People in upper-floor flats cannot safely reach the outside of their windows, and hiring a cleaner for a few panes is dear. A consumer brand wants a twin-disc window cleaning robot, held to the glass by suction, that it can sell under its own name and have made under contract. It works on damp, dirty household glass, indoors and out. The owner changes and washes the cloths without tools.

It must not drop when the mains fails or when somebody stops the cleaning. A 4 mm safety cord is the last resort. The brand's 24 V adapter and storage case already exist, and the robot must suit both.

The contract maker moulds plastics and assembles small appliances by hand. Its mould tools take at most four slides, and no liquid adhesive is allowed on the line.

| Target or limit | Value |
|---|---|
| Volume | 50,000 a year |
| Size, to fit the case | at most 330 x 165 x 110 mm |
| Mass | at most 1.2 kg |
| Suction under the discs | 2.8 kPa |
| Power | 24 V DC, 80 W running |
| Adapter | 3.75 A; 5.5 x 2.1 mm barrel plug with M8 x 0.75 lock nut |
| Scrubbing | both discs keep turning at friction 0.5 |
| Disc jammed against a window frame | 2 N m without damage |
| Cleaning rate | 1 m² in 5 minutes |
| After a mains cut | holds 15 minutes, pressed on with 3 times its weight |
| Safety cord | 350 N, from a 1 m fall |
| Factory cost, without adapter and accessories | 35 dollars |

---

**1. What the glass asks for**

I plan on about 1 kg, so 10 N of weight. Each cloth bears on a ring whose middle radius is 61 mm. At 2.8 kPa that gives 2,800 x π x 0.061² = 33 N a disc, 65 N in all. Scrubbing then takes 33 x 0.5 x 0.061 = 1.0 N m, and about 0.04 N m more for the disc's seal. With the body level, its weight acts 74 mm from the gripping disc and asks 0.74 N m of that drive. Scrubbing reacts on the body with another 1.0 N m, so the controller must turn the scrubbing disc the way that helps to lift.

**2. Two 147 mm pads, 148 mm apart**

One pad grips while its drive swings the body, and the other scrubs; then they change roles. The case would allow 164 mm pads, but torque grows with the cube of size: 1.05 x (164/147)³ = 1.5 N m, beyond the small motor I want. The pads clear each other by only 1 mm, which leaves little unwiped glass between them.

**3. One fan feeds both discs**

A fan over each disc would keep one pad holding if the other lost its seal. But it would have to clear the worm wheel's housing, about 20 mm higher, for about 116 mm overall against the case's 110 mm, and need a second brushless motor and driver. Height and the cost aim both decide for one fan between the discs and a common duct. The price is that a leak at one pad weakens both.

**4. A 66 mm impeller between the gear covers**

The gear covers leave a radius of 44 mm about the fan axis, and the housing takes 41.5 mm. At 21,000 rpm the 66 mm impeller's tips run at 73 m/s, and ½ρu² = 0.5 x 1.2 x 73² = 3.2 kPa. A 55 mm impeller would need 25,200 rpm for the same tip speed. The motor gives 0.02 N m; I estimate a need of 0.016 N m. Impeller and shroud are glass-filled nylon, welded together and balanced.

**5. Disc motors that lie flat**

An upright 38 mm motor above the gears would reach 83 mm from the glass, against a deck at 66 mm. So a brushed RS-385 lies beside the duct and drives through a worm and a spur pair: 35/2 x 78/12 = 114 to 1, or 70 rpm.

- Running torque is 0.015 x 113.75 x 0.70 = 1.19 N m against 1.05 N m needed.
- At the current limit the motor's 27 mN m gives about 2.1 N m.
- A single-start worm at the same ratio would be harder to drive backwards, but its efficiency falls from about 0.75 to 0.61. That leaves 0.97 N m, too little.
- The two-start worm can be driven backwards, so at rest the controller shorts the motors. There is no brake or encoder, which also saves cost.

The worm is brass and its wheel acetal. The pinion and output gear are sintered steel, which suits small teeth at 100,000 of each a year.

**6. One moulding carries both drives**

The duct lid carries the bearing tubes, motor walls and worm bearings, so the gear meshes depend mainly on one tool. Each gear cover adds its own error, since it holds the idler pin's upper end. The lid is PA6-GF30, because it bears warm motors. It needs four slides, the maker's limit. The second drive is the first turned half round, so both use the same parts.

Each 6 mm stainless shaft runs in two sealed 686 bearings, 10.5 mm between centres. A 10 N side load at the glass puts 10 x 32.5/10.5 = 31 N on the lower one. The bearings' lips also keep the duct's vacuum from the gears.

**7. Wet air stays in its own path**

Air passes through cloth, wheel, duct and impeller, then up two closed shafts beside the central boss. Foam seals the duct lid and the shafts. A felt ring, pressed by sponge with about 4 N, seals each turning wheel. Dry air enters by slots under the drive motors and is drawn through the fan motor.

**8. Cloths that come off by hand**

The cloth wraps a polypropylene ring with six snap lugs. The lugs also drive it: 2 N m at 58 mm radius is 6 N each. The ABS wheel stays on the shaft, on two flats and one M3 screw. Twelve spokes carry its hub across the air opening.

**9. Holding through a mains cut**

Four lithium cells give 14.8 V x 0.7 Ah = 10.4 Wh, of which I count on 90 %. At full fan speed, about 46 W, they last 12 minutes, which fails. So the discs stop and the fan slows to 17,300 rpm, which takes about 26 W with the electronics. That gives 21 minutes, with 1.9 kPa and 44 N. The start button stops only the discs. As drawn, the rocker cuts the fan too, and the robot would drop. It must only stop the discs and slow the fan to 17,300 rpm, while the controller keeps the supply's MOSFET closed until the pressure sensor shows that the robot is off the glass.

**10. A cord anchor without metal**

Two 5.5 mm holes in the chassis end lead round a moulded bollard. Two 1.8 mm walls, about 9 mm high, tie it to the end wall: 350/(2 x 1.8 x 9.3) = 10 MPa. The channel is open below, so a fingertip can steer the cord.

**Made to drawing**

- Chassis, cover, gear covers, wheels and fan housing: moulded ABS. Only the chassis needs a slide, for the cord holes.
- Duct lid, impeller and shroud: moulded PA6-GF30.
- Cloth rings: moulded PP, with the lug catches formed through slots, so no slides.
- Worms and shafts: turned. Pinions and output gears: pressed and sintered.
- Gaskets, felt, labels and windows: die-cut and self-adhesive, so no liquid glue.

**Bought in**

Three motors, six bearings, hardened idler pins, clips, battery, switches, jack, pressure sensor, connectors and 33 screws. Those that go into metal have a locking patch.

**Order on the line**

1. Press shafts, bearings and idler pins into the duct lid; add the gears.
2. Press the worms on their motors, wind them into mesh and clip them.
3. Fit the lower indicator board and battery to the chassis, then the lid. Grease and close the gears.
4. Screw on the finished fan unit, then fit the main board and its plugs.
5. Stand the fitted cover beside the chassis. Folds in its leads let the plugs go in before it closes.
6. Drive six screws from below, then fit seals, wheels and pads.

For service, the pads unsnap, each wheel comes off with one screw, and the cover lifts after six more. Four of those six lie behind the wheels, so the wheels come off first.

**Check against the brief**

| Target | Verdict |
|---|---|
| 50,000 a year | to be tested in a pilot run |
| Size | met: 295 x 147 x 96.3 mm, limit 330 x 165 x 110 |
| Mass | met: planned at 0.95 kg; my sum of the parts is nearer 1.02 kg, limit 1.2 kg |
| Suction 2.8 kPa | to be tested; 3.2 kPa estimated before leaks |
| 80 W running | missed as drawn: with both drives at rated load the robot takes (1.9 + 2 x 0.72 + 0.03) x 24 = 81 W, so in steady running the controller must hold the two drives to 1.4 A together (not in the model yet), which slows the discs slightly: (1.9 + 1.4 + 0.03) x 24 = 79.9 W. The fan's 1.9 A is an estimate and must be measured before this limit is set |
| Adapter and plug | current not shown: 1.9 + 2 x 0.85 + 0.03 = 3.6 A of 3.75 A, at the fan's estimated load. During its run-up the fan may take 2.2 A, 3.9 A in all, too much, so the controller must be made to let the discs wait until it is up to speed. Plug met: M8 x 0.75 jack, 5.5 x 2.1 mm |
| Scrubbing at friction 0.5 | drive torque met by calculation, with 13 % in hand; grip of the holding pad missed with the body upright: scrubbing takes all of its 1.0 N m, and the 10 N weight comes on top. The controller's path must avoid that position, then be tested |
| 2 N m jam | to be tested, at the full current limit |
| 1 m² in 5 minutes | to be tested; a 147 mm strip needs 23 mm/s |
| Mains cut | to be tested; 21 minutes and 4.4 times its weight by calculation |
| Cord, 350 N | to be tested by a drop |
| 35 dollars | not costed; parts and labour must be priced before release |
| Cloths without tools | to be tested with users |
| Damp glass, indoors and out | not shown: the boards are lacquered, but the buzzer's holes above them need a membrane, then a spray test |
| Four slides, no liquid adhesive | met: the duct lid takes four; glued parts are self-adhesive |

Weak spots still open: on glass that grips harder than friction 0.5 the controller eases the suction, to 2.0 kPa at friction 0.75 and never below 1.9 kPa. At 2.0 kPa the pads press with 47 N instead of 65 N. That misses the 2.8 kPa, so the buyer must allow it or the drives need more torque. Full jam torque is available only at low speed. Swollen cloths may touch across the 1 mm gap, and then need smaller rings. The fan housing stands on the duct lid without a gasket, so a little wet air may leak there; it needs one.

Two weak spots could drop the robot, and I don't accept them. The controller must guard against both, but neither guard is in the model yet:

- As long as the rocker also cuts the fan, the robot has to be held before it is switched off. Instead, the rocker must stop the discs but keep the fan at 17,300 rpm until the owner has pulled the robot off the glass, against 44 N; tests with users must show that they can do so safely at an open window.
- One leaking pad weakens both. When the sensor shows that suction has fallen a tenth below its set value, at full suction from 2.8 to 2.5 kPa, the controller must back away along the path it came. At friction 0.5 the gripping pad can then still hold 2,500 x π x 0.061² x 0.5 x 0.061 = 0.89 N m, against the 0.74 N m that the body's weight asks. It also carries the weight's 10 N, of 14.6 N of friction, and can't do both, so the scrubbing disc must keep helping to lift. Tests must show how large a leak it can escape.

To the buyer: these two guards, their tests and the measurement of the fan's current hold up release. If either test fails, the robot could fall; if the fan takes more than 1.9 A, the robot takes more than 80 W until the drives' limit is lowered.

design.py (build123d, millimetres) builds the pieces and their assembly, and ends with product, the parts list, where each made piece names the folder of its shop programs. Its other words: bodies: what moves as one, the first standing still; joins: how the copies of a body hold; joints: a tree, each at 0 in the pose drawn; holds_by: the pair that keeps a setting, or hand, or load; stops: copies that meet at the end of a range; couples: gears, screws, belts and cables; cables: drawn only; order: each copy with the way it comes from, and how far; show: about six seconds of the product at work; yearly: how many are made in a year; spec: the ratings, loads, sizes and flows of such a product; drives: what moves each axis. Part 1 of 3:

FILE: design.py
"""Twin-disc window cleaning robot. The glass is z = 0; +x points to the status window.

Shells and frames are drawn about the robot's centre, discs and their gearing about their own axes, all at their working height.
The drive at +x (B) is described; the one at -x (A) is the same, turned half round.
"""

import math
from functools import cache

from build123d import *


# ---- Axes and heights
DISC_X = 74                     # disc axes, each side of the fan axis
END_X = 73                      # centres of the housing's round ends
WALL, DRAFT, RIB_DRAFT = 2, 1, 0.6
SHUT_OFF = 3                    # lean of edges at which the mould's halves meet
ROOT_R = 0.5                    # fillet at the foot of ribs and bosses
CORNER_R = 0.75                 # inside corners between the walls of the gearbox
RIM_LEAD = 0.6                  # chamfer inside a rim that stands on the duct lid: it finds the spigot and clears its fillet
WHEEL_Z, WHEEL_TOP = 5, 20      # heights above the glass
BASE_Z = 22.5                   # underside of the chassis
FLOOR_Z = BASE_Z + WALL
LID_Z = 31                      # underside of the duct lid
LID_TOP = LID_Z + WALL
SEAM_Z, DECK_Z, BOSS_Z = 35, 66, 96

# ---- Cover
COVER_R, STEP_R, DECK_R, SHOULDER = 70, 67.4, 63, 6
BAND_Z, STEP_Z = 44.5, 46
BOSS_R, BOSS_ROUND, BOSS_FLARE = 45, 9, 4.5
ARC_R, ARC_HALF = 53.5, 29      # exhaust openings
BADGE_D = 32.5
WINDOW_X, WINDOW_L, WINDOW_W = 81, 76, 29
WARNING_X, WARNING_L, WARNING_W, WARNING_CORNER = -83.5, 52, 16.5, 3
FILM, PANE = 0.25, 0.5          # thickness of labels and of windows
SOUND_X, SOUND_R, SOUND_D = 112.5, 4.6, 1.8
PANEL_X, PANEL_L, PANEL_W, PANEL_DEPTH, PANEL_SLOPE = -103, 57, 17.5, 2, 30
PANEL_Z = DECK_Z - PANEL_DEPTH
ROCKER_Y, BUTTON_Y, JACK_Y = 16.3, -2, -19.5
ROCKER_CUT = (8.8, 13.6)        # KCD11 panel cut-out
BUTTON_D, JACK_D = 12, 8        # M12 x 0.75 and M8 x 0.75 panel threads
RECEIVER_Y = -25
LIP_R, LIP_H, SEAM_GAP = 68.8, 2.5, 0.5             # halved joint of cover and chassis

# ---- Screws in plastic
SCREW_D, PILOT_D, CLEAR_D, BOSS_D = 2.6, 2.08, 3, 5.4
PILOT_DEPTH = 6.7
BOARD_SCREW_D, BOARD_PILOT_D, BOARD_PILOT_DEPTH, INDICATOR_BOSS_D = 2, 1.6, 5.2, 4.4
WELL_Z = 53                     # top of the screw wells
SIDE_WELL_Y = 58
SIDE_WELLS = [(0, SIDE_WELL_Y), (0, -SIDE_WELL_Y)]
END_WELLS = [(end * x, end * y) for end in (1, -1) for x, y in ((121, 31), (108, -45))]

# ---- Chassis and duct
CHASSIS_R, CHASSIS_ROUND = 69.6, 4
AIR_R, DUCT_R = 27, 28          # hole over each disc, inside of the duct wall
GASKET_R, GASKET_T, GASKET_W, GASKET_FITTED = DUCT_R + WALL / 2, 2, 4, 1.4
FELT_R, FELT_W, FELT_T = 28.5, 4, 1
CUSHION_T, CUSHION_FITTED, SEAL_LIP_Z = 3, 2, WHEEL_TOP + 0.8               # the foam that presses the felt on the wheel
SEAL_SEAT_Z = WHEEL_TOP + FELT_T + CUSHION_FITTED
INTAKES, INTAKE_PITCH, INTAKE_SIZE = 4, 5, (12, 2)  # cooling slots under each drive motor
RATING_SIZE, RATING_CORNER = (60, 92), 2
LOWER_WINDOW_Y, LOWER_WINDOW_SIZE = -60, (46, 10)
ROPE_Y, ROPE_Z, ROPE_D = 7.5, 28.8, 5.5
ROPE_REACH, ROPE_WAY, ANCHOR_WALL = 4.5, 6, 1.8     # from the wall to the middle of the bollard's nose; width of the channel round it
ROPE_LAND = 5                   # length of the rope holes: the lips under them keep the loop on the bollard
SPIGOT_W, SPIGOT_H, SPIGOT_PLAY, INLET_H = 1.5, 1.5, 0.15, 3                # ribs of the duct lid that centre the gear covers and the fan housing; inlet collar
PEGS, PEG_D = [(0, 34.5), (8, -34.5)], 3
BATTERY_AT, BATTERY_SIZE, BATTERY_PAD_T = (-61, 50.6), (50, 20, 30), 2
BATTERY_PAD = (44, 16, 2)       # length, width, corner
BATTERY_Z = FLOOR_Z + BATTERY_PAD_T * 0.75
BATTERY_TOP = BATTERY_Z + BATTERY_SIZE[2]

# ---- Disc: wheel, cloth ring, cloth
PAD_R = 73.5
PAD_H, CLOTH_T, HEM_R = 13, 3, 61
WHEEL_R, WHEEL_STEP_R, WHEEL_STEP_Z, WHEEL_AIR_R, WHEEL_WALL = 59, 48, 17.8, 26, 1.8
RIM_WALL = 2.4                  # its foot seals on the ring, inside the ring's slots
WHEEL_RIBS, HUB_D, HUB_TOP = 12, 15, WHEEL_TOP - WHEEL_WALL
WEB_R, SPOKE_W = 13.5, 4        # the roof runs on over each long rib to a web round the hub
WHEEL_LEAD, RING_LEAD = (0.9, 2.2), 0.6             # lead-ins of the wheel's foot (width, height) and of the ring's mouth
LUGS, LUG_W, LUG_Z, LUG_R = 6, 10, 14.2, 58.25      # snap lugs of the ring
RING_BORE_R, RING_COLLAR_R, RING_TOP, RING_RIBS = 55.5, WHEEL_R + 0.2, 17.6, 12

# ---- Disc drive: 35 / 2 x 78 / 12 = 114 to 1
SPUR_M, GEAR_TEETH, PINION_TEETH, SPUR_SHIFT = 0.7, 78, 12, 0.35
WORM_M, WORM_STARTS, WORM_TEETH, WORM_PITCH_D = 0.8, 2, 35, 5.8             # the module is measured square to the teeth
PRESSURE_ANGLE, SPUR_BACKLASH, WORM_BACKLASH = 20, 0.08, 0.08               # taken off each gear's teeth
LEAD_ANGLE = math.degrees(math.asin(WORM_STARTS * WORM_M / WORM_PITCH_D))
WORM_PITCH = math.pi * WORM_M / math.cos(math.radians(LEAD_ANGLE))
WORM_LEAD, WORM_WHEEL_R = WORM_STARTS * WORM_PITCH, WORM_TEETH * WORM_PITCH / (2 * math.pi)
WORM_HUB_L, WORM_HUB_D, WORM_RUN_OUT, WORM_L = 6, 5, 4, 9
WORM_BORE, WORM_BORE_L = 2.28, 9
IDLER_ANGLE = 58.5              # from +x, about the disc axis
SPUR_CENTRES = SPUR_M * (GEAR_TEETH + PINION_TEETH) / 2
IDLER_X = SPUR_CENTRES * math.cos(math.radians(IDLER_ANGLE))
IDLER_Y = SPUR_CENTRES * math.sin(math.radians(IDLER_ANGLE))
WORM_Y, WORM_Z = IDLER_Y + WORM_WHEEL_R + WORM_PITCH_D / 2, 47
WORM_WHEEL_W, WORM_WHEEL_HUB_R, WORM_WHEEL_RIM_R = 6, 6, 11.8
PIN_D, PIN_L, PIN_BOSS_D = 3, 21.8, 7                                       # the idler pin is a DIN 5402 needle roller
PIN_SEAT_D, PIN_GRIP, PINION_BORE = PIN_D - 0.03, 2.8, PIN_D + 0.1          # the idler pin is shut in between two short press seats
PINION_TOP = WORM_Z + WORM_WHEEL_W / 2 + 0.2
THRUST_BORE, THRUST_D, THRUST_W, THRUST_LIP = 3, 7, 3, 1.2                  # 683 ZZ at the worm's free end, and its shoulder
THRUST_X, THRUST_SEAT_D = IDLER_X + 11.8, THRUST_D - 0.05                   # its inner face, from the disc axis
WORM_CLIP_D, WORM_CLIP_T, WORM_END = 1.9, 0.5, 1.6                          # DIN 6799 groove; length beyond the bearing
BEARING_BORE, BEARING_D, BEARING_W = 6, 13, 5                               # 686 2RS
TUBE_Z, TUBE_TOP, SEAT_D, SEAT_GRIP = 19.5, 35, BEARING_D - 0.08, 2.9       # bearing tube; each seat's grip has no draft
SHIM_T, GEAR_W, GEAR_WEB = 0.5, 5, 2
GEAR_HUB_R, GEAR_RIM_R, GEAR_HOLES, GEAR_HOLE_D = 5.5, 24.2, 6, 12
GEAR_Z = TUBE_TOP + SHIM_T
SHAFT_Z, SHAFT_TOP, COLLAR_D, COLLAR_FLATS, SHAFT_FLAT = 10, 42.7, 10, 7, 2.2
SHOULDER_D, SHOULDER_Z = 8, TUBE_Z - 0.6                                    # it bears on the inner ring alone
COLLAR_FLATS_TOP, SHAFT_FLAT_Z, RELIEF_D = HUB_TOP + 0.3, GEAR_Z - 0.3, 5.7
SHAFT_TAP, SHAFT_DRILL = 5.5, 7                                             # M3 for the wheel screw
CLIP_Z, CLIP_D, CLIP_T = GEAR_Z + GEAR_W + 0.25, 4, 0.7                     # DIN 6799 groove
MOTOR_D, MOTOR_L, MOTOR_SHAFT_D, MOTOR_PILOT_D, MOTOR_HOLES = 27.7, 37.8, 2.3, 10, 16       # RS-385
MOTOR_FLOAT = 0.4               # end float of the armature each way, so that the worm's bearing alone takes the thrust
MOTOR_WALL_T, MOTOR_WALL_W, MOTOR_WALL_TOP = 2.5, 15.6, 58.5
FRAME_W, FRAME_TOP, DRIVER_D = 5.3, 52.2, 5.5                               # bearing wall, from the worm toward its wheel; way for the lower motor screw
SIDE_WALL_TOP = FRAME_TOP - 2
MOTOR_X = IDLER_X - 18          # the motor's front face, from the disc axis
WORM_X = IDLER_X - WORM_L / 2 - WORM_RUN_OUT - WORM_HUB_L
CASE_R, CASE_TOP, CASE_WALL, CASE_PLAY = 30, 45, 1.5, 0.2                   # gear cover
TOWER_R, TOWER_TOP, CASE_END_X = 17.9, 52.5, THRUST_X + THRUST_W + 4.2
TOWER_ANGLE = 35                # the spigot stops that far to each side of the idler
TROUGH_Z, HOOD_L, CASE_END_R = FRAME_TOP + 0.5, 8, 4.5                      # ceiling over the worm, hood's length, corners of the trough's end
CASE_SCREWS, EAR_R = [(34.5, 0), (-12, -34.5), (22, 57.5)], 3.5

# ---- Fan
FAN_R, FAN_ROOF_Z, FAN_NOTCH, FAN_FLOOR_R = 41.5, 50, 26.4, 48              # housing, and the lid under it
FAN_TOP = FAN_ROOF_Z + WALL
FAN_SCREWS = [(sx * 40, sy * 23) for sx in (1, -1) for sy in (1, -1)]
IMPELLER_R, EYE_R, BLADES, BLADE_H, IMPELLER_T = 33, 13, 9, 6.5, 1.5
BLADE_SWEEP, BLADE_T, BLADE_SUNK, WELD_SHEAR = 62, 1.4, 0.7, 0.2            # the blades' tips are that much thicker than their grooves
BALANCE_RIM = (30.5, 1.4, 1.5)  # radius, width and height of the rim that is cut back to balance the impeller
SHROUD_Z, INLET_GAP = 37, 0.7
BLADE_Z = SHROUD_Z + IMPELLER_T
PLATE_Z = BLADE_Z + BLADE_H
FAN_HUB_D, FAN_HUB_L = 10, 8
FAN_MOTOR_D, FAN_MOTOR_L, FAN_SHAFT_D, FAN_MOTOR_PCD = 35, 30, 3.17, 22
COOLING_D, COOLING_R = 5, 12.5                                              # air ways through the fan motor and its seat
BUSH_D, BUSH_BORE, BUSH_GROOVE = 5, 3.145, (4.4, 2)                         # the impeller's knurled bush, reamed H7 (1/8 inch, 0.03 under) for a press fit on the h6 shaft; groove: diameter, width
VENT_WALL, VENT_PLAY, VENT_BEND, VENT_LEAD = 1.4, 0.4, 6, 0.5               # the housing's two exhaust vents
VENT_R, VENT_GASKET_W = BOSS_R - 1, 3               # middle of their inner walls, which seal under the boss
VENT_SEAT_Z = DECK_Z - WALL - GASKET_FITTED
LEAD_CLIP_X, SUPPLY_LANE, PANEL_LANE = 14, -22, 20.5                        # slots that hold the cover's two flat leads

# ---- Boards
BOARD_T, BOARD_Z, BOARD_CORNER = 1.6, 47.5, 1.5
BOARD_TOP = BOARD_Z + BOARD_T
BOARD_OUTLINE = [(43, 26), (70, 26), (70, 13), (76, 13), (82, 7.5), (99, 7.5), (105, 13), (130, 13), (130, -22), (113, -38), (101, -38), (101, -54), (43, -54)]
BOARD_POSTS, LID_POST = [(125, 8), (96, -49), (57, -49)], (47.5, 21.5)
BOARD_HOLE_D, POST_CORE_D, POST_CORE_Z = 2.5, 2.8, BOARD_Z - BOARD_PILOT_DEPTH - 1.5
TAP_AT, TAP_TOP, SENSOR_H = (47.5, -19.3), 38, 3                             # pressure tap
INDICATOR_FROM, INDICATOR_TO, INDICATOR_W = -12, 32, 13                     # about the receiver
INDICATOR_OUTLINE = [(INDICATOR_FROM, INDICATOR_W / 2), (INDICATOR_TO, INDICATOR_W / 2), (INDICATOR_TO, -INDICATOR_W / 2), (INDICATOR_FROM, -INDICATOR_W / 2)]
INDICATOR_HOLES, INDICATOR_LAMPS, INDICATOR_PLUG_X = (8, 28), (-6, -9.5), 18
UPPER_INDICATOR_Z, LOWER_INDICATOR_Z, LOWER_RECEIVER_X = 59.2, 29.5, 18.5   # faces that carry the parts
UPPER_INDICATOR = Location((WINDOW_X, RECEIVER_Y, UPPER_INDICATOR_Z - BOARD_T), (0, 0, 90))
LOWER_INDICATOR = Location((LOWER_RECEIVER_X, LOWER_WINDOW_Y, LOWER_INDICATOR_Z + BOARD_T), (180, 0, 0))
UPPER_POSTS = [(WINDOW_X, RECEIVER_Y + u) for u in INDICATOR_HOLES]
LOWER_POSTS = [(LOWER_RECEIVER_X + u, LOWER_WINDOW_Y) for u in INDICATOR_HOLES]

# JST plugs: pitch, header length over the end pins, width, offset from the pin row, height, mated height.
SERIES = {"XH": (2.5, 4.9, 5.75, -0.525, 7, 9.8), "PH": (2, 3.9, 4.5, -0.55, 6, 8)}
# Sockets of the main board: series, ways, middle of the pin row, turn.
SOCKETS = {
    "supply": ("XH", 4, (47.5, -32), 90), "battery": ("XH", 3, (57.5, 19.5), 90), "fan": ("XH", 5, (47.5, -4), 90),
    "motor A": ("PH", 2, (66, -50), 0), "motor B": ("PH", 2, (66, 21), 0), "panel": ("PH", 4, (47.5, 11), 90),
    "lower indicator": ("PH", 5, (47.5, -46.5), 90), "upper indicator": ("PH", 5, (99, -33), 0),
}

# ---- Terminals and travels of the bought units
MOTOR_TAB_Y, MOTOR_TAB_L = 10, 3.5                                          # solder tabs on the end cap
FAN_LEAD_X, FAN_LEAD_Z = FAN_MOTOR_D / 2 + 2, 74                            # where the leads leave the fan's driver
ROCKER_PIVOT_Z, ROCKER_THROW, ROCKER_TAB_Z, ROCKER_TAB_Y = -0.5, 20, -14.5, 2.5
BUTTON_STROKE, BUTTON_TAB_Z, BUTTON_TAB_Y = 1.5, -17, 2
JACK_OUT, JACK_TAB_Z, JACK_TAB_X = 7, -10, 2.5                              # the thread stands out for the plug's lock nut
FLOOR_LEAD_Y = -42              # motor A's lead runs along the chassis floor

DRIVE_B, DRIVE_A = Location((DISC_X, 0, 0)), Location((-DISC_X, 0, 0), (0, 0, 180))
DRIVES = (DRIVE_A, DRIVE_B)
UP = (Align.CENTER, Align.CENTER, Align.MIN)


# ================================================================ Shared features

def lean(height, angle=DRAFT):
    """How far a drafted face moves in over that height."""
    return abs(height) * math.tan(math.radians(angle))


def polar(radius, angle):
    return radius * math.cos(math.radians(angle)), radius * math.sin(math.radians(angle))


def both_ends(points):
    """Points given about disc B's axis, as they lie at both ends of the robot."""
    return [(end * (DISC_X + x), end * y) for end in (-1, 1) for x, y in points]


def rounds(points, root, tip, d, draft=0.0, mode=Mode.ADD):
    """Posts or holes along z, d across at height tip and wider by the draft toward height root."""
    wide, high = d / 2 + lean(tip - root, draft), abs(tip - root)
    with Locations([(x, y, min(root, tip)) for x, y in points]):
        if not draft:
            Cylinder(d / 2, high, align=UP, mode=mode)
        else:
            Cone(*((wide, d / 2) if tip > root else (d / 2, wide)), high, align=UP, mode=mode)


def bosses(points, root, tip, d):
    """Drafted posts, d across at the tip, each with a fillet at its foot."""
    wide, sunk = d / 2 + lean(tip - root, RIB_DRAFT), root + math.copysign(0.4, root - tip)
    with BuildPart(mode=Mode.PRIVATE) as boss:
        revolve(section([(0, sunk), (wide + 2 * ROOT_R, sunk), (wide + 2 * ROOT_R, root), (wide, root, ROOT_R), (d / 2, tip), (0, tip)]), Axis.Z)
    with Locations(points):
        add(boss.part)


def holes(points, root, tip, d, draft=0.0):
    rounds(points, root, tip, d, draft, Mode.SUBTRACT)


def pilots(points, mouth, floor, d=PILOT_D):
    """Drafted holes for thread-forming screws, each with its lead-in."""
    holes(points, mouth, floor, d - 2 * lean(floor - mouth, RIB_DRAFT), RIB_DRAFT)
    holes(points, mouth, mouth + math.copysign(0.35, floor - mouth), d - 0.1, 45)


def ring(outside, bore, height):
    with BuildPart() as part:
        Cylinder(outside / 2, height, align=UP)
        Cylinder(bore / 2, height, align=UP, mode=Mode.SUBTRACT)
    return part.part


def feet(part, z, way=1):
    """The edges at which walls, ribs and bosses rise from the level z: upward, or downward if way is -1."""
    floors = [f for f in part.faces().filter_by(Plane.XY) if abs(f.center().Z - z) < 1e-3 and f.normal_at().Z * way > 0]
    edges = {e for floor in floors for e in floor.edges()}
    return [e for wall in part.faces() if (wall.center().Z - z) * way > 0.4 for e in wall.edges() if e in edges]


def creases(part, z=None):
    """The edges at which two faces meet in a sharp inside corner: all of them, or those at the level z."""
    sides, found = {}, []
    for face in part.faces():
        for edge in face.edges():
            sides.setdefault(edge, []).append(face)
    for edge, faces in sides.items():
        if len(faces) == 2 and (z is None or abs(edge.center().Z - z) < 1e-3):
            a, b = (face.normal_at(edge @ 0.5) for face in faces)
            if a.get_angle(b) > 30 and part.is_inside(edge @ 0.5 + (a - b).normalized() * 0.02):
                found.append(edge)
    return found


def section(corners, plane=Plane.XZ):
    """A face through corners (u, v), or (u, v, radius) where one is rounded."""
    with BuildSketch() as outline:
        Polygon(*[c[:2] for c in corners], align=None)
        for u, v, radius in (c for c in corners if len(c) == 3 and c[2] > 0):
            fillet(outline.vertices().sort_by_distance((u, v, 0))[0], radius)
    face = outline.face()
    return plane * (face if face.normal_at().Z > 0 else -face)


def inset(line, wall):
    """The line that runs a wall's thickness to the left of this one, with its radii."""
    points = [Vector(*c[:2]) for c in line]
    normals = [Vector(0, 0, 1).cross(b - a).normalized() for a, b in zip(points, points[1:])]
    result = []
    for corner, point, a, b in zip(line, points, [normals[0], *normals], [*normals, normals[-1]]):
        moved = point + (a + b) * (wall / (1 + a.dot(b)))
        radius = corner[2] - math.copysign(wall, a.cross(b).Z) if len(corner) == 3 else 0
        result.append((moved.X, moved.Y, radius if radius > 0.2 else 0))
    return result


def oval(corners, half=END_X):
    """A section (radius, z) carried round a track of two half circles whose centres lie at x = -half and half."""
    with BuildPart() as body:
        for end in (1, -1):
            face = section(corners, Plane((end * half, 0, 0), (0, -end, 0), (-end, 0, 0)))
            revolve(face, Axis((end * half, 0, 0), (0, 0, 1)), 180)
            extrude(face, 2 * half)
    return body.part


def rib(start, end, root, tip, thick, draft=RIB_DRAFT):
    """A straight drafted rib, thick at its root."""
    with BuildSketch(Plane.XY.offset(root)) as plan:
        way = Vector(*end) - Vector(*start)
        with Locations((Vector(*start) + Vector(*end)) / 2):
            Rectangle(way.length, thick, rotation=math.degrees(math.atan2(way.Y, way.X)))
    face = plan.sketch.face() if tip > root else -plan.sketch.face()
    return Solid.extrude_taper(face, (0, 0, tip - root), draft)


def band(half, z0, z1, slope=0.0):
    """All that lies between x = -half and half, from z0 to z1; it widens upward by the slope."""
    top = half + (z1 - z0) * math.tan(math.radians(slope))
    face = section([(-half, z0), (half, z0), (top, z1), (-top, z1)], Plane.XZ.offset(-COVER_R))
    return Solid.extrude(face, (0, -2 * COVER_R, 0))


def toothed(module, teeth, backlash, shift=0.0, helix=0.0):
    """The outline of an involute gear, with a tooth on +x."""
    stretch = 1 / math.cos(math.radians(helix))
    alpha, pitch = math.atan(stretch * math.tan(math.radians(PRESSURE_ANGLE))), stretch * module * teeth / 2
    base, tip, root = pitch * math.cos(alpha), pitch + module * (1 + shift), pitch - module * (1.25 - shift)
    half = (module * (stretch * math.pi / 2 + 2 * shift * math.tan(alpha)) - backlash) / (2 * pitch) + math.tan(alpha) - alpha
    foot = root + 0.25 * module
    flank = []
    for k in range(6):
        radius = foot + (tip - foot) * k / 5
        roll = math.acos(min(base / radius, 1))
        flank.append((radius, math.degrees(half - math.tan(roll) + roll)))
    with BuildSketch() as outline:
        with BuildLine():
            for k in range(teeth):
                at, step = 360 * k / teeth, 360 / teeth
                Spline([polar(r, at - a) for r, a in flank])
                ThreePointArc(polar(tip, at - flank[-1][1]), polar(tip, at), polar(tip, at + flank[-1][1]))
                Spline([polar(r, at + a) for r, a in reversed(flank)])
                ThreePointArc(polar(foot, at + flank[0][1]), polar(root, at + step / 2), polar(foot, at + step - flank[0][1]))
        make_face()
    return outline.face()


# ================================================================ Cover and what it carries

def panel_well(wall):
    """The well of the three controls, square at the rocker and round at the jack, grown by a wall."""
    depth = PANEL_DEPTH + wall
    grown = wall / math.cos(math.radians(PANEL_SLOPE))
    with BuildPart() as well:
        with BuildSketch(Plane((PANEL_X, 0, DECK_Z), (1, 0, 0), (0, 0, -1))):
            SlotOverall(PANEL_L + 2 * grown, PANEL_W + 2 * grown, rotation=90)
            Rectangle(PANEL_W + 2 * grown, PANEL_L / 2 + grown, align=(Align.CENTER, Align.MAX))
        extrude(amount=depth, taper=PANEL_SLOPE)
    return well.part


@cache
def cover_body(wall):
    """The cover's outer skin (wall 0), or the room that lies a wall inside it."""
    low = SEAM_Z - (5 if wall else 0)
    side = inset([(COVER_R + lean(SEAM_Z - low), low), (COVER_R - lean(BAND_Z - SEAM_Z), BAND_Z, 1.2), (STEP_R, STEP_Z, 1), (DECK_R, DECK_Z, SHOULDER), (0, DECK_Z)], wall)
    boss = inset([(ARC_R, DECK_Z), (BOSS_R, DECK_Z, BOSS_FLARE), (BOSS_R - lean(BOSS_Z - DECK_Z), BOSS_Z, BOSS_ROUND), (0, BOSS_Z)], wall)
    with BuildPart() as body:
        add(oval([(0, side[0][1]), *side]))
        revolve(section([(0, WELL_Z), (ARC_R, WELL_Z), *boss]), Axis.Z)
        add(panel_well(wall), mode=Mode.SUBTRACT)
    return body.part


def arc_openings():
    """The two exhaust openings, down through the flare, with a lead-in for the vents."""
    inner, low, top, lead = BOSS_R + 0.2, DECK_Z - WALL - 0.1, DECK_Z + BOSS_FLARE, VENT_LEAD + 0.3
    cheeks = [(ARC_HALF + lead, low), (ARC_HALF, low + lead), (ARC_HALF + lean(top - low), top)]
    with BuildPart() as openings:
        revolve(section([(inner + lean(top - low), low), (ARC_R + lead, low), (ARC_R, low + lead), (ARC_R, top), (inner, top)]), Axis.Z)
        extrude(section([*cheeks, *[(-x, z) for x, z in reversed(cheeks)]]), COVER_R, both=True, mode=Mode.INTERSECT)
    return openings.part


def arc_seats():
    """Round each opening the flare is filled down to the deck's underside, where the vent's gasket bears."""
    inner, under, top = BOSS_R - WALL + 0.1, DECK_Z - WALL, DECK_Z + BOSS_FLARE
    with BuildPart() as seats:
        revolve(section([(inner + lean(top - under), under), (ARC_R, under), (ARC_R, top), (inner, top)]), Axis.Z)
        add(band(ARC_HALF + 1.6, under, top, DRAFT), mode=Mode.INTERSECT)
        add(cover_body(WALL / 2), mode=Mode.INTERSECT)
    return seats.part


def make_cover():
    under = DECK_Z - WALL
    with BuildPart() as cover:
        add(cover_body(0))
        add(cover_body(WALL), mode=Mode.SUBTRACT)
        # Rebate for the chassis lip
        add(oval([(0, SEAM_Z), (LIP_R + 0.15, SEAM_Z), (LIP_R + 0.1, SEAM_Z + LIP_H), (0, SEAM_Z + LIP_H)]), mode=Mode.SUBTRACT)
        add(arc_seats())
        # Screw bosses
        bosses(END_WELLS + SIDE_WELLS, under, WELL_Z, 2 * SCREW_D)
        pilots(END_WELLS + SIDE_WELLS, WELL_Z, under + 0.2)
        bosses(UPPER_POSTS, under, UPPER_INDICATOR_Z, INDICATOR_BOSS_D)
        pilots(UPPER_POSTS, UPPER_INDICATOR_Z, under + 0.2, BOARD_PILOT_D)
        # Ribs that hold the battery down on its pads
        for dx in (-15, 0, 15):
            x, y = BATTERY_AT[0] + dx, BATTERY_AT[1]
            add(rib((x, y - 7), (x, y + 7), under + 0.2, BATTERY_TOP + BATTERY_PAD_T * 0.75, 1.2))
        add(arc_openings(), mode=Mode.SUBTRACT)
        # Seats of the dark window and the warning label
        with BuildSketch(Plane.XY.offset(DECK_Z)):
            with Locations((WINDOW_X, 0)):
                SlotOverall(WINDOW_L + 0.4, WINDOW_W + 0.4, rotation=90)
        extrude(amount=-PANE, mode=Mode.SUBTRACT)
        with BuildSketch(Plane.XY.offset(DECK_Z)):
            with Locations((WARNING_X, 0)):
                RectangleRounded(WARNING_W + 0.4, WARNING_L + 0.4, WARNING_CORNER + 0.2)
        extrude(amount=-FILM, mode=Mode.SUBTRACT)
        # Openings for the receiver and lamps, the buzzer, the rocker, the button and the jack
        with BuildSketch(Plane.XY.offset(DECK_Z)):
            with Locations((WINDOW_X, RECEIVER_Y)):
                Circle(3.6)
            with Locations((WINDOW_X, RECEIVER_Y + sum(INDICATOR_LAMPS) / 2)):
                SlotOverall(5.5, 3, rotation=90)
            with Locations((SOUND_X, 0)):
                Circle(SOUND_D / 2)
                with PolarLocations(SOUND_R, 6):
                    Circle(SOUND_D / 2)
            with Locations((PANEL_X, ROCKER_Y)):
                Rectangle(*ROCKER_CUT)
            for y, d in ((BUTTON_Y, BUTTON_D), (JACK_Y, JACK_D)):
                with Locations((PANEL_X, y)):
                    Circle(d / 2 + 0.1)
        extrude(amount=-PANEL_DEPTH - WALL, mode=Mode.SUBTRACT)
    return cover.part


def make_centre_disc():
    with BuildPart() as disc:
        Cylinder(BADGE_D / 2, FILM, align=UP)
    return disc.part


def make_dark_window():
    with BuildPart() as window:
        with BuildSketch():
            SlotOverall(WINDOW_L, WINDOW_W, rotation=90)
        extrude(amount=PANE)
    return window.part


def make_warning_label():
    with BuildPart() as label:
        with BuildSketch():
            RectangleRounded(WARNING_W, WARNING_L, WARNING_CORNER)
        extrude(amount=FILM)
    return label.part


VENT_GASKET_ANGLE = math.degrees(math.asin((ARC_HALF + 1) / VENT_R))       # to each side of +y


def make_vent_gasket():
    inner, outer = VENT_R - VENT_GASKET_W / 2, VENT_R + VENT_GASKET_W / 2
    start = Plane.XZ.rotated((0, 0, 90 - VENT_GASKET_ANGLE))
    with BuildPart() as gasket:
        revolve(section([(inner, 0), (outer, 0), (outer, GASKET_T), (inner, GASKET_T)], start), Axis.Z, 2 * VENT_GASKET_ANGLE)
    return gasket.part


# ================================================================ Chassis and duct

@cache
def chassis_body(wall):
    """The chassis tray's outer skin (wall 0), or the room that lies a wall inside it."""
    top = SEAM_Z + (5 if wall else -SEAM_GAP)
    side = inset([(0, BASE_Z), (CHASSIS_R - lean(SEAM_Z - BASE_Z), BASE_Z, CHASSIS_ROUND), (CHASSIS_R + lean(top - SEAM_Z) * bool(wall), top)], wall)
    return oval([*side, (0, side[-1][1])])


def chassis_cores():
    """Screw wells and the hollows of the board posts, open to the underside."""
    with BuildPart() as cores:
        rounds(END_WELLS + SIDE_WELLS, BASE_Z, WELL_Z - WALL, 5.8, 0.8)
        rounds(BOARD_POSTS, BASE_Z, POST_CORE_Z, POST_CORE_D, RIB_DRAFT)
    return cores.part


def rope_channel(wall):
    """The channel that joins the two rope holes round a bollard (wall 0), or its sides and roof. It is open to the underside, where a fingertip steers the rope's end."""
    post, guide, top = ROPE_Y - ROPE_WAY / 2 - wall, ROPE_Y + ROPE_WAY / 2 + wall, ROPE_Z + ROPE_WAY / 2 + 0.2 + wall
    low = FLOOR_Z - 0.2 if wall else BASE_Z
    slope = lean(top - low)
    with BuildPart() as channel:
        with Locations((1 - END_X - CHASSIS_R, 0)):
            add(oval([(post - slope, low), (guide + slope, low), (guide, top, ROOT_R + wall), (post, top, ROOT_R + wall)], ROPE_REACH))
        if wall:
            add(chassis_body(WALL / 2), mode=Mode.INTERSECT)
        else:
            rounds([(-END_X, 0)], low, top, 2 * (CHASSIS_R - ROPE_LAND), DRAFT, Mode.INTERSECT)
    return channel.part


def rope_holes():
    with BuildPart() as bores:
        with BuildSketch(Plane.YZ.offset(-END_X - COVER_R)):
            with Locations((ROPE_Y, ROPE_Z), (-ROPE_Y, ROPE_Z)):
                Circle(ROPE_D / 2)
        extrude(amount=ROPE_LAND + 1.7)
    return bores.part


def make_chassis():
    root, duct_top = FLOOR_Z - 0.2, LID_Z - GASKET_FITTED
    lid_screws = both_ends(CASE_SCREWS) + FAN_SCREWS
    with BuildPart() as chassis:
        add(chassis_body(0))
        add(oval([(0, SEAM_Z - 1), (LIP_R, SEAM_Z - 1), (LIP_R - 0.05, SEAM_Z + LIP_H - 0.3), (0, SEAM_Z + LIP_H - 0.3)]))
        add(chassis_body(WALL), mode=Mode.SUBTRACT)
        # Duct wall, and the two lips that seat each felt seal
        add(oval([(DUCT_R, root), (DUCT_R + WALL, root), (DUCT_R + WALL - 0.1, duct_top), (DUCT_R + 0.1, duct_top)], DISC_X))
        with BuildSketch(Plane.XY.offset(BASE_Z)):
            with Locations((DISC_X, 0), (-DISC_X, 0)):
                Circle(FELT_R + FELT_W + 1.5)
                Circle(FELT_R + FELT_W + 0.2, mode=Mode.SUBTRACT)
                Circle(FELT_R - 0.2)
        extrude(amount=SEAL_LIP_Z - BASE_Z)
        with BuildSketch(Plane.XY.offset(BASE_Z)):
            with Locations((DISC_X, 0), (-DISC_X, 0)):
                Circle(FELT_R + FELT_W + 0.2)
                Circle(FELT_R - 0.2, mode=Mode.SUBTRACT)
        extrude(amount=SEAL_SEAT_Z - BASE_Z, mode=Mode.SUBTRACT)
        holes([(DISC_X, 0), (-DISC_X, 0)], FLOOR_Z, SEAL_LIP_Z, 2 * AIR_R, DRAFT)
        # Bosses and pegs of the duct lid
        rounds(lid_screws, root, LID_Z, BOSS_D - 0.2, RIB_DRAFT)
        pilots(lid_screws, LID_Z, LID_Z - PILOT_DEPTH)
        rounds(PEGS, root, LID_Z, 3.8, RIB_DRAFT)
        rounds(PEGS, LID_Z, LID_TOP - 0.5, PEG_D)
        rounds(PEGS, LID_TOP - 0.5, LID_TOP, PEG_D - 1, 45)
        # Wells of the cover screws, posts of the boards
        rounds(END_WELLS + SIDE_WELLS, root, WELL_Z, 8.6, 0.8)
        rounds(BOARD_POSTS, root, BOARD_Z, BOSS_D, RIB_DRAFT)
        rounds(LOWER_POSTS, root, LOWER_INDICATOR_Z, INDICATOR_BOSS_D, RIB_DRAFT)
        add(chassis_cores(), mode=Mode.SUBTRACT)
        holes(END_WELLS + SIDE_WELLS, WELL_Z, WELL_Z - WALL, CLEAR_D)
        pilots(BOARD_POSTS, BOARD_Z, BOARD_Z - BOARD_PILOT_DEPTH, BOARD_PILOT_D)
        pilots(LOWER_POSTS, LOWER_INDICATOR_Z, root, BOARD_PILOT_D)
        # Battery bay, with room for the cells to swell
        x, y, dx, dy = *BATTERY_AT, BATTERY_SIZE[0] / 2 + 0.9, BATTERY_SIZE[1] / 2 + 1.45
        for side in (1, -1):
            add(rib((x - dx - 0.65, y + side * dy), (x + dx + 0.65, y + side * dy), root, FLOOR_Z + 12, 1.3))
            add(rib((x + side * dx, y - dy), (x + side * dx, y + dy), root, FLOOR_Z + 12, 1.3))
        # Drop stops under the motors, and fins that keep motor A's lead on the floor
        for end in (1, -1):
            x = end * (DISC_X + MOTOR_X - MOTOR_L + 6)
            add(rib((x, end * (WORM_Y - 5)), (x, end * (WORM_Y + 5)), root, WORM_Z - MOTOR_D / 2 - 0.3, 1.3))
            add(rib((-14, FLOOR_LEAD_Y + end * 2.6), (-6, FLOOR_LEAD_Y + end * 2.6), root, FLOOR_Z + 5, 1.3))
        add(rope_channel(ANCHOR_WALL))
        fillet(feet(chassis.part, FLOOR_Z), ROOT_R)
        add(rope_channel(0), mode=Mode.SUBTRACT)
        add(rope_holes(), mode=Mode.SUBTRACT)
        # Dry cooling air comes in over the wheels' backs and blows on the drive motors' cans
        with BuildSketch(Plane.XY.offset(BASE_Z)):
            with Locations(both_ends([(MOTOR_X - MOTOR_L / 2 + 2, WORM_Y)])), GridLocations(INTAKE_PITCH, 0, INTAKES, 1):
                SlotOverall(*INTAKE_SIZE, rotation=90)
        extrude(amount=WALL, mode=Mode.SUBTRACT)
        # Seats of the rating label and the lower window, with the openings behind it
        with BuildSketch(Plane.XY.offset(BASE_Z)):
            RectangleRounded(RATING_SIZE[0] + 0.6, RATING_SIZE[1] + 0.6, RATING_CORNER + 0.3)
        extrude(amount=FILM, mode=Mode.SUBTRACT)
        with BuildSketch(Plane.XY.offset(BASE_Z)):
            with Locations((0, LOWER_WINDOW_Y)):
                RectangleRounded(LOWER_WINDOW_SIZE[0] + 0.4, LOWER_WINDOW_SIZE[1] + 0.4, 1.7)
        extrude(amount=PANE, mode=Mode.SUBTRACT)
        with BuildSketch(Plane.XY.offset(BASE_Z)):
            with Locations((LOWER_RECEIVER_X, LOWER_WINDOW_Y)):
                Circle(3)
            with Locations((LOWER_RECEIVER_X + sum(INDICATOR_LAMPS) / 2, LOWER_WINDOW_Y)):
                SlotOverall(5.5, 3)
        extrude(amount=WALL, mode=Mode.SUBTRACT)
    return chassis.part


def make_rating_label():
    with BuildPart() as label:
        with BuildSketch():
            RectangleRounded(*RATING_SIZE, RATING_CORNER)
        extrude(amount=FILM)
    return label.part


def lower_window_outline():
    """A strip, notched round the screw well."""
    x, y, notch = LOWER_WINDOW_SIZE[0] / 2, LOWER_WINDOW_SIZE[1] / 2, 3.5
    floor = -SIDE_WELL_Y - LOWER_WINDOW_Y - notch
    return [(-x, -y, 1.5), (x, -y, 1.5), (x, y, 1.5), (notch, y, 0.5), (notch, floor, 3.4), (-notch, floor, 3.4), (-notch, y, 0.5), (-x, y, 1.5)]


def make_lower_window():
    with BuildPart() as window:
        extrude(section(lower_window_outline(), Plane.XY), PANE)
    return window.part


def make_duct_gasket():
    with BuildPart() as gasket:
        with BuildSketch():
            SlotCenterToCenter(2 * DISC_X, 2 * GASKET_R + GASKET_W)
            SlotCenterToCenter(2 * DISC_X, 2 * GASKET_R - GASKET_W, mode=Mode.SUBTRACT)
        extrude(amount=GASKET_T)
    return gasket.part


def make_felt_seal():
    return ring(2 * (FELT_R + FELT_W), 2 * FELT_R, FELT_T)


def make_seal_cushion():
    """Soft EPDM sponge, 5 kPa when squeezed by a third: it presses the felt on with 4 N, whatever the wheel's height."""
    return ring(2 * (FELT_R + FELT_W), 2 * FELT_R, CUSHION_T)


def make_battery_pad():
    with BuildPart() as pad:
        with BuildSketch():
            RectangleRounded(*BATTERY_PAD)
        extrude(amount=BATTERY_PAD_T)
    return pad.part


def motor_holes():
    """Pilot and screw holes of one motor, about the disc axis."""
    with BuildPart() as bores:
        with BuildSketch(Plane.YZ.offset(MOTOR_X)):
            with Locations((WORM_Y, WORM_Z)):
                Circle(MOTOR_PILOT_D / 2 + 0.06)
                with GridLocations(0, MOTOR_HOLES, 1, 2):
                    Circle(1.45)
        extrude(amount=MOTOR_WALL_T + 0.3)
    return bores.part


def thrust_holes():
    """Seat of the worm's bearing, open to the far side, and under it the driver's way to the lower motor screw."""
    seat, face = THRUST_SEAT_D / 2, THRUST_X + THRUST_W
    start = THRUST_X - THRUST_LIP - 0.3
    with BuildPart() as bores:
        revolve(section([(start, 0), (start, seat - 0.6), (THRUST_X, seat - 0.6), (THRUST_X, seat), (face - 0.3, seat), (face, seat + 0.3), (face, 0)], Plane((0, WORM_Y, WORM_Z))),
                Axis((0, WORM_Y, WORM_Z), (1, 0, 0)))
        with BuildSketch(Plane.YZ.offset(start)):
            with Locations((WORM_Y, WORM_Z - MOTOR_HOLES / 2)):
                Circle(DRIVER_D / 2)
        extrude(amount=face - start)
    return bores.part


def cross_wall(x_upright, x_drafted, y0, y1, top):
    """A wall across the worm's axis; a slide forms its upright face."""
    rise = top - LID_TOP
    foot = x_drafted + math.copysign(lean(rise, 0.5) / 2, x_drafted - x_upright)
    with BuildPart() as wall:
        extrude(section([(y0, LID_TOP), (y1, LID_TOP), (y1 - lean(rise), top, 1), (y0 + lean(rise), top, 1)], Plane.YZ), COVER_R, both=True)
        extrude(section([(x_upright, LID_TOP), (foot, LID_TOP), (2 * x_drafted - foot, top), (x_upright, top)]), -COVER_R, mode=Mode.INTERSECT)
    return wall.part


def worm_frame():
    """Motor wall and bearing wall, tied by a side wall that is flush with both."""
    back, high = WORM_Y + MOTOR_WALL_W / 2, SIDE_WALL_TOP - LID_TOP
    with BuildPart() as frame:
        add(cross_wall(MOTOR_X, MOTOR_X + MOTOR_WALL_T, WORM_Y - MOTOR_WALL_W / 2, back, MOTOR_WALL_TOP))
        add(cross_wall(THRUST_X + THRUST_W, THRUST_X - THRUST_LIP, WORM_Y - FRAME_W, back, FRAME_TOP))
        side = [(back - WALL, LID_TOP), (back, LID_TOP), (back - lean(high), SIDE_WALL_TOP), (back - WALL + lean(high, RIB_DRAFT), SIDE_WALL_TOP)]
        extrude(section(side, Plane.YZ.offset(MOTOR_X + 1)), THRUST_X - MOTOR_X)
        fillet(creases(frame.part), CORNER_R)
    return frame.part


def spigot(bore_r, high, start, angle):
    """A low drafted rib on the duct lid with a fillet at each foot; it runs round the z axis from the angle start."""
    outer, top, sunk, foot = bore_r + SPIGOT_W, LID_TOP + high, LID_TOP - 0.4, 2 * ROOT_R
    profile = [(bore_r - foot, sunk), (outer + foot, sunk), (outer + foot, LID_TOP), (outer, LID_TOP, ROOT_R), (outer - 0.1, top),
               (bore_r + 0.1, top), (bore_r, LID_TOP, ROOT_R), (bore_r - foot, LID_TOP)]
    with BuildPart() as arc:
        revolve(section(profile, Plane.XZ.rotated((0, 0, start))), Axis.Z, angle)
    return arc.part


def drive_mount():
    """What the duct lid carries for one drive: bearing tube, idler boss, and the frame of motor and worm."""
    seat, shoulder, skin = SEAT_D / 2, BEARING_D / 2 - 0.9, BEARING_D / 2 + WALL
    low, high = TUBE_Z + BEARING_W, TUBE_TOP - BEARING_W
    with BuildPart() as mount:
        revolve(section([(seat + 0.4, TUBE_Z), (skin, TUBE_Z), (skin + lean(LID_Z - TUBE_Z), LID_Z), (skin + 0.1, LID_TOP), (skin, TUBE_TOP), (seat + 0.4, TUBE_TOP),
                         (seat + 0.03, TUBE_TOP - 0.4), (seat, high + SEAT_GRIP), (seat, high), (shoulder + 0.1, high),
                         (shoulder, low), (seat, low), (seat, low - SEAT_GRIP), (seat + 0.03, TUBE_Z + 0.4)]), Axis.Z)
        for angle in (45, 135, 225, 315):
            add(rib(polar(skin - 0.5, angle), polar(AIR_R - 4, angle), LID_Z + 0.2, FLOOR_Z + 1, 1.4))
        fillet([e for e in creases(mount.part) if e.bounding_box().size.Z > 1], CORNER_R)
        bosses([(IDLER_X, IDLER_Y)], LID_TOP, TUBE_TOP, PIN_BOSS_D)
        add(worm_frame())
        add(motor_holes(), mode=Mode.SUBTRACT)
        add(thrust_holes(), mode=Mode.SUBTRACT)
    return mount.part


def make_duct_lid():
    ears, inlet = both_ends(CASE_SCREWS) + FAN_SCREWS, EYE_R + IMPELLER_T + INLET_GAP
    with BuildPart() as lid:
        with BuildSketch(Plane.XY.offset(LID_Z)):
            SlotCenterToCenter(2 * DISC_X, 2 * (DUCT_R + 4.5))
            Circle(FAN_FLOOR_R)
            with Locations(both_ends(CASE_SCREWS)):
                Circle(EAR_R)
            with Locations(both_ends([(IDLER_X, IDLER_Y)])):
                Circle(TOWER_R + 0.4)
            with Locations(both_ends([((MOTOR_X + CASE_END_X + 0.4) / 2, WORM_Y - 3)])):
                RectangleRounded(CASE_END_X + 0.4 - MOTOR_X, 27, 1.5)
            with Locations((DISC_X, 0), (-DISC_X, 0)):
                Circle(BEARING_D / 2 + 1, mode=Mode.SUBTRACT)
            Circle(EYE_R, mode=Mode.SUBTRACT)
        extrude(amount=WALL)
        fillet(creases(lid.part), WALL / 2)
        with Locations(DRIVES):
            add(drive_mount())
        fillet(feet(lid.part, LID_Z, -1), ROOT_R)
        fillet(creases(lid.part, LID_TOP), CORNER_R)
        # Inlet collar round the impeller's eye, the fan housing's spigot, which stops short of the outlets, and those of the gear covers
        add(spigot(inlet, INLET_H, 0, 360))
        for start in (-45, 135):
            add(spigot(FAN_R - WALL - SPIGOT_PLAY - SPIGOT_W, SPIGOT_H, start, 90))
        with Locations(DRIVES):
            add(spigot(CASE_R - CASE_WALL - SPIGOT_PLAY - SPIGOT_W, SPIGOT_H, IDLER_ANGLE + TOWER_ANGLE, 360 - 2 * TOWER_ANGLE))
        # Post of the main board, and the pressure tap
        bosses([LID_POST], LID_TOP, BOARD_Z, BOSS_D)
        pilots([LID_POST], BOARD_Z, BOARD_Z - BOARD_PILOT_DEPTH, BOARD_PILOT_D)
        holes([LID_POST], LID_Z, POST_CORE_Z, POST_CORE_D, RIB_DRAFT)
        bosses([TAP_AT], LID_TOP, TAP_TOP, 3.2)
        holes([TAP_AT], TAP_TOP, LID_Z, 1.3)
        holes(both_ends([(IDLER_X, IDLER_Y)]), TUBE_TOP, LID_Z + 1, PIN_SEAT_D)
        holes(both_ends([(IDLER_X, IDLER_Y)]), TUBE_TOP, TUBE_TOP - 0.3, PIN_SEAT_D, 45)
        holes(ears, LID_TOP, LID_Z, CLEAR_D)
        holes(PEGS[:1], LID_TOP, LID_Z, PEG_D + 0.25)
        with BuildSketch(Plane.XY.offset(LID_Z)):
            with Locations(PEGS[1]):
                SlotCenterToCenter(0.8, PEG_D + 0.25, rotation=90)
        extrude(amount=WALL, mode=Mode.SUBTRACT)
    return lid.part


# ================================================================ Disc drive

def gear_cover_body(wall):
    """The gear cover's outer skin (wall 0), or the room that lies a wall inside it. The motor wall fills its open end.

    Each corner has half the wall as its radius on the inside, and one wall more on the outside.
    """
    clear, bend, crease = CASE_PLAY + CASE_WALL - wall, CORNER_R + CASE_WALL - wall, CORNER_R + wall
    half, corner = MOTOR_WALL_W / 2 + clear, CASE_END_R - wall
    x0, x1, y0, y1 = MOTOR_X - 2 * WALL, CASE_END_X - wall, WORM_Y - half, WORM_Y + half
    hood_x, hood_top, trough_top, tower_top = MOTOR_X + HOOD_L - wall, MOTOR_WALL_TOP + clear, TROUGH_Z + CASE_WALL - wall, TOWER_TOP - wall
    drum = inset([(CASE_R, LID_TOP), (CASE_R - lean(CASE_TOP - 2 - LID_TOP), CASE_TOP - 2, CORNER_R + CASE_WALL), (CASE_R - 6, CASE_TOP, 2 * WALL), (0, CASE_TOP)], wall)
    tower = [(0, LID_TOP), (TOWER_R - wall, LID_TOP), (TOWER_R - wall - lean(tower_top - LID_TOP), tower_top, bend), (0, tower_top)]
    with BuildPart() as body:
        # Trough over the worm, and hood over the motor's screws
        extrude(section([(x0, y0), (x1, y0, corner), (x1, y1, corner), (x0, y1)], Plane.XY.offset(LID_TOP)), hood_top + 1 - LID_TOP, taper=DRAFT)
        extrude(section([(x0 - 1, LID_TOP), (x1 + 1, LID_TOP), (x1 + 1, trough_top), (hood_x, trough_top, crease), (hood_x - lean(hood_top - trough_top), hood_top, bend + 0.5), (x0 - 1, hood_top)]),
                -COVER_R, mode=Mode.INTERSECT)
        roof = body.edges().filter_by_position(Axis.Z, trough_top - 0.1, hood_top + 0.1)
        fillet([e for e in roof if e.center().X > x1 - 1 or abs(e.center().Y - WORM_Y) > 1 and e.center().X > x0 + 1], bend)
        split(bisect_by=Plane((MOTOR_X + 0.3, 0, LID_TOP), z_dir=(1, 0, -lean(1, SHUT_OFF))))
        # Drum over the output gear, and tower over the worm wheel
        revolve(section([(0, LID_TOP), (drum[0][0], LID_TOP), *drum[1:]]), Axis.Z)
        revolve(section(tower, Plane((IDLER_X, IDLER_Y, 0), (0, 1, 0), (1, 0, 0))), Axis((IDLER_X, IDLER_Y, 0), (0, 0, 1)))
        fillet(creases(body.part), crease)
    return body.part


def make_gear_cover():
    idler, pin_top, pad = [(IDLER_X, IDLER_Y)], LID_Z + 1 + PIN_L, PINION_TOP + 0.3
    room = gear_cover_body(CASE_WALL)
    with BuildPart() as cover:
        add(gear_cover_body(0))
        with BuildSketch(Plane.XY.offset(LID_TOP)):
            for (x, y), (to_x, to_y) in zip(CASE_SCREWS, [(0, 0), (0, 0), (CASE_SCREWS[2][0], WORM_Y)]):
                with Locations(((x + to_x) / 2, (y + to_y) / 2)):
                    SlotCenterToCenter(math.dist((x, y), (to_x, to_y)), 2 * EAR_R, rotation=math.degrees(math.atan2(y - to_y, x - to_x)))
        extrude(amount=WALL)
        add(room, mode=Mode.SUBTRACT)
        chamfer([e for e in cover.edges().group_by(Axis.Z)[0] if room.distance_to(e @ 0.5) < 1e-3], RIM_LEAD)
        # Fork that keeps the worm's bearing in its seat
        for side in (1, -1):
            y = WORM_Y + side * (THRUST_D / 2 - 0.25)
            add(rib((THRUST_X + THRUST_W + 0.05, y), (CASE_END_X - 0.8, y), TROUGH_Z + 0.2, WORM_Z - THRUST_D / 2, 1.3))
        fillet(creases(cover.part), ROOT_R)
        # Boss that holds the idler pin's upper end and keeps the pinion down
        bosses(idler, TOWER_TOP, pin_top + CASE_WALL, PIN_BOSS_D - 1)
        bosses(idler, TOWER_TOP - CASE_WALL, pad, PIN_BOSS_D - 1)
        holes(idler, pad, pin_top + 0.2, PIN_SEAT_D)
        holes(idler, pad, pin_top + 0.2 - PIN_GRIP, PIN_SEAT_D, 1.5)
        holes(idler, pad, pad + 0.4, PIN_D + 0.1, 45)
        holes(CASE_SCREWS, LID_TOP + WALL, LID_TOP, CLEAR_D)
    return cover.part

def make_output_shaft():
    r, collar = BEARING_BORE / 2, COLLAR_D / 2
    with BuildPart() as shaft:
        revolve(section([(0, SHAFT_Z), (collar - 0.4, SHAFT_Z), (collar, SHAFT_Z + 0.4), (collar, SHOULDER_Z), (SHOULDER_D / 2, SHOULDER_Z), (SHOULDER_D / 2, TUBE_Z),
                         (RELIEF_D / 2, TUBE_Z), (RELIEF_D / 2, TUBE_Z + CLIP_T), (r, TUBE_Z + CLIP_T),
                         (r, CLIP_Z), (CLIP_D / 2, CLIP_Z), (CLIP_D / 2, CLIP_Z + CLIP_T + 0.05),
                         (r, CLIP_Z + CLIP_T + 0.05), (r, SHAFT_TOP - 0.3), (r - 0.3, SHAFT_TOP), (0, SHAFT_TOP)]), Axis.Z)
        # Two flats for the wheel, one for the gear
        with Locations((COLLAR_FLATS / 2 + 1, 0, SHAFT_Z), (-COLLAR_FLATS / 2 - 1, 0, SHAFT_Z)):
            Box(2, COLLAR_D, COLLAR_FLATS_TOP - SHAFT_Z, align=UP, mode=Mode.SUBTRACT)
        with Locations((SHAFT_FLAT + 1, 0, SHAFT_FLAT_Z)):
            Box(2, COLLAR_D, SHAFT_TOP - SHAFT_FLAT_Z, align=UP, mode=Mode.SUBTRACT)
        # M3 for the wheel screw
        holes([(0, 0)], SHAFT_Z, SHAFT_Z + SHAFT_TAP, 3)
        holes([(0, 0)], SHAFT_Z, SHAFT_Z + SHAFT_DRILL, 2.5)
        holes([(0, 0)], SHAFT_Z, SHAFT_Z + 0.2, 3, 45)
    return shaft.part


def gear_bore():
    with BuildSketch() as bore:
        Circle(BEARING_BORE / 2 + 0.03)
        with Locations((SHAFT_FLAT + 1.03, 0)):
            Rectangle(2, BEARING_BORE, mode=Mode.SUBTRACT)
    return bore.face()


def make_output_gear():
    with BuildPart() as gear:
        extrude(toothed(SPUR_M, GEAR_TEETH, SPUR_BACKLASH, -SPUR_SHIFT), GEAR_W)
        with BuildSketch():
            Circle(GEAR_RIM_R)
            Circle(GEAR_HUB_R, mode=Mode.SUBTRACT)
        extrude(amount=GEAR_W - GEAR_WEB, mode=Mode.SUBTRACT)
        with BuildSketch():
            add(gear_bore())
            with PolarLocations((GEAR_RIM_R + GEAR_HUB_R) / 2, GEAR_HOLES):
                Circle(GEAR_HOLE_D / 2)
        extrude(amount=GEAR_W, mode=Mode.SUBTRACT)
    return gear.part


def pinion_teeth(spline=False):
    """The pinion's outline; under the worm wheel its teeth are cut down to the pitch circle, as a spline."""
    with BuildSketch() as outline:
        add(toothed(SPUR_M, PINION_TEETH, SPUR_BACKLASH, SPUR_SHIFT))
        if spline:
            Circle(SPUR_M * (PINION_TEETH / 2 + SPUR_SHIFT), mode=Mode.INTERSECT)
    return outline.face()


def pinion_body():
    """The pinion without its bore, about the worm wheel's middle plane."""
    foot, shoulder = TUBE_TOP - WORM_Z, -WORM_WHEEL_W / 2
    with BuildPart() as body:
        extrude(Plane.XY.offset(foot) * pinion_teeth(), shoulder - foot, dir=(0, 0, 1))
        extrude(Plane.XY.offset(shoulder) * pinion_teeth(spline=True), PINION_TOP - WORM_Z - shoulder, dir=(0, 0, 1))
    return body.part


def make_idler_pinion():
    with BuildPart() as pinion:
        add(pinion_body())
        holes([(0, 0)], TUBE_TOP - WORM_Z, PINION_TOP - WORM_Z, PINION_BORE)
    return pinion.part


def worm_wheel(hobbed):
    """About its middle plane; as moulded over the pinion, its rim is plain."""
    half, hub, rim = WORM_WHEEL_W / 2, WORM_WHEEL_HUB_R, WORM_WHEEL_RIM_R
    twist = math.degrees(half * math.tan(math.radians(LEAD_ANGLE)) / WORM_WHEEL_R)
    with BuildPart() as gear:
        if hobbed:
            teeth = toothed(WORM_M, WORM_TEETH, WORM_BACKLASH, helix=LEAD_ANGLE)
            loft([Location((0, 0, side * half), (0, 0, side * twist)) * teeth for side in (-1, 0, 1)])
        else:
            rounds([(0, 0)], -half, half, 2 * (WORM_WHEEL_R + WORM_M) - 0.06, RIB_DRAFT)
        for side in (1, -1):
            web = side * 1.2
            revolve(section([(hub, side * half), (hub + 0.1, web, ROOT_R), (rim - 0.1, web, ROOT_R), (rim, side * half)]), Axis.Z, mode=Mode.SUBTRACT)
        add(pinion_body(), mode=Mode.SUBTRACT)
    return gear.part


def make_worm_wheel():
    return worm_wheel(hobbed=True)


WORM_FLANK = math.degrees(math.atan(lean(1, PRESSURE_ANGLE) / math.cos(math.radians(LEAD_ANGLE))))      # in a plane through the axis
WORM_ROOT_R, WORM_TIP_R = WORM_PITCH_D / 2 - 1.25 * WORM_M, WORM_PITCH_D / 2 + WORM_M
WORM_ROOT_W, WORM_NECK_R = WORM_PITCH / 2 + WORM_BACKLASH - 2 * lean(1.25 * WORM_M, WORM_FLANK), WORM_ROOT_R - 0.05
WORM_THREAD_Z, WORM_JOURNAL_Z = WORM_HUB_L + WORM_RUN_OUT, THRUST_X - WORM_X
WORM_GROOVE_Z = WORM_THREAD_Z - WORM_LEAD / 2       # where the first groove's middle crosses +x
WORM_CLIP_Z, WORM_TOP = WORM_JOURNAL_Z + THRUST_W, WORM_JOURNAL_Z + THRUST_W + WORM_END


def make_worm():
    """From the motor's end: hub, run-out, two-start thread, neck, journal and clip groove."""
    out, end, neck, journal = WORM_TIP_R + 0.1, WORM_THREAD_Z + WORM_L, WORM_NECK_R, THRUST_BORE / 2
    mouth, groove_top = WORM_ROOT_W / 2 + lean(out - WORM_ROOT_R, WORM_FLANK), WORM_CLIP_Z + WORM_CLIP_T + 0.05
    with BuildLine() as path:
        Helix(WORM_LEAD, WORM_LEAD, WORM_PITCH_D / 2)
    with BuildPart() as groove:
        sweep(section([(WORM_ROOT_R, -WORM_ROOT_W / 2), (out, -mouth), (out, mouth), (WORM_ROOT_R, WORM_ROOT_W / 2)]), path.line, is_frenet=True)
    with BuildPart() as worm:
        revolve(section([(0, 0), (WORM_HUB_D / 2, 0), (WORM_HUB_D / 2, WORM_HUB_L), (neck, WORM_HUB_L), (neck, WORM_THREAD_Z), (WORM_TIP_R, WORM_THREAD_Z), (WORM_TIP_R, end), (neck, end),
                         (neck, WORM_JOURNAL_Z), (journal, WORM_JOURNAL_Z), (journal, WORM_CLIP_Z), (WORM_CLIP_D / 2, WORM_CLIP_Z), (WORM_CLIP_D / 2, groove_top), (journal, groove_top),
                         (journal, WORM_TOP - 0.3), (journal - 0.3, WORM_TOP), (0, WORM_TOP)], Plane.YZ), Axis.Z)
        for turn in range(math.ceil(WORM_L / WORM_LEAD) + 1):
            with Locations((0, 0, WORM_GROOVE_Z + turn * WORM_LEAD)), PolarLocations(0, WORM_STARTS):
                add(groove.part, mode=Mode.SUBTRACT)
        holes([(0, 0)], 0, WORM_BORE_L, WORM_BORE)
        holes([(0, 0)], 0, 0.3, WORM_BORE, 45)
    return worm.part


# ================================================================ Disc

def wheel_body(wall):
    """The wheel's rim and stepped roof, filled (wall 0), or the room that lies a wall inside them."""
    line = inset([(WHEEL_R, WHEEL_Z), (WHEEL_R - lean(WHEEL_STEP_Z - WHEEL_Z), WHEEL_STEP_Z, WHEEL_WALL + ROOT_R), (WHEEL_STEP_R + 3, WHEEL_STEP_Z, ROOT_R),
                  (WHEEL_STEP_R, WHEEL_TOP, WHEEL_WALL + ROOT_R), (WEB_R - 1.2, WHEEL_TOP, WHEEL_WALL + ROOT_R), (WEB_R - 4, HUB_TOP, ROOT_R), (0, HUB_TOP)], wall)
    thicker = RIM_WALL - WHEEL_WALL if wall else 0
    with BuildPart() as body:
        revolve(section([(0, WHEEL_Z), (line[0][0] - thicker, WHEEL_Z), (line[1][0] - thicker, *line[1][1:]), *line[2:]]), Axis.Z)
    return body.part
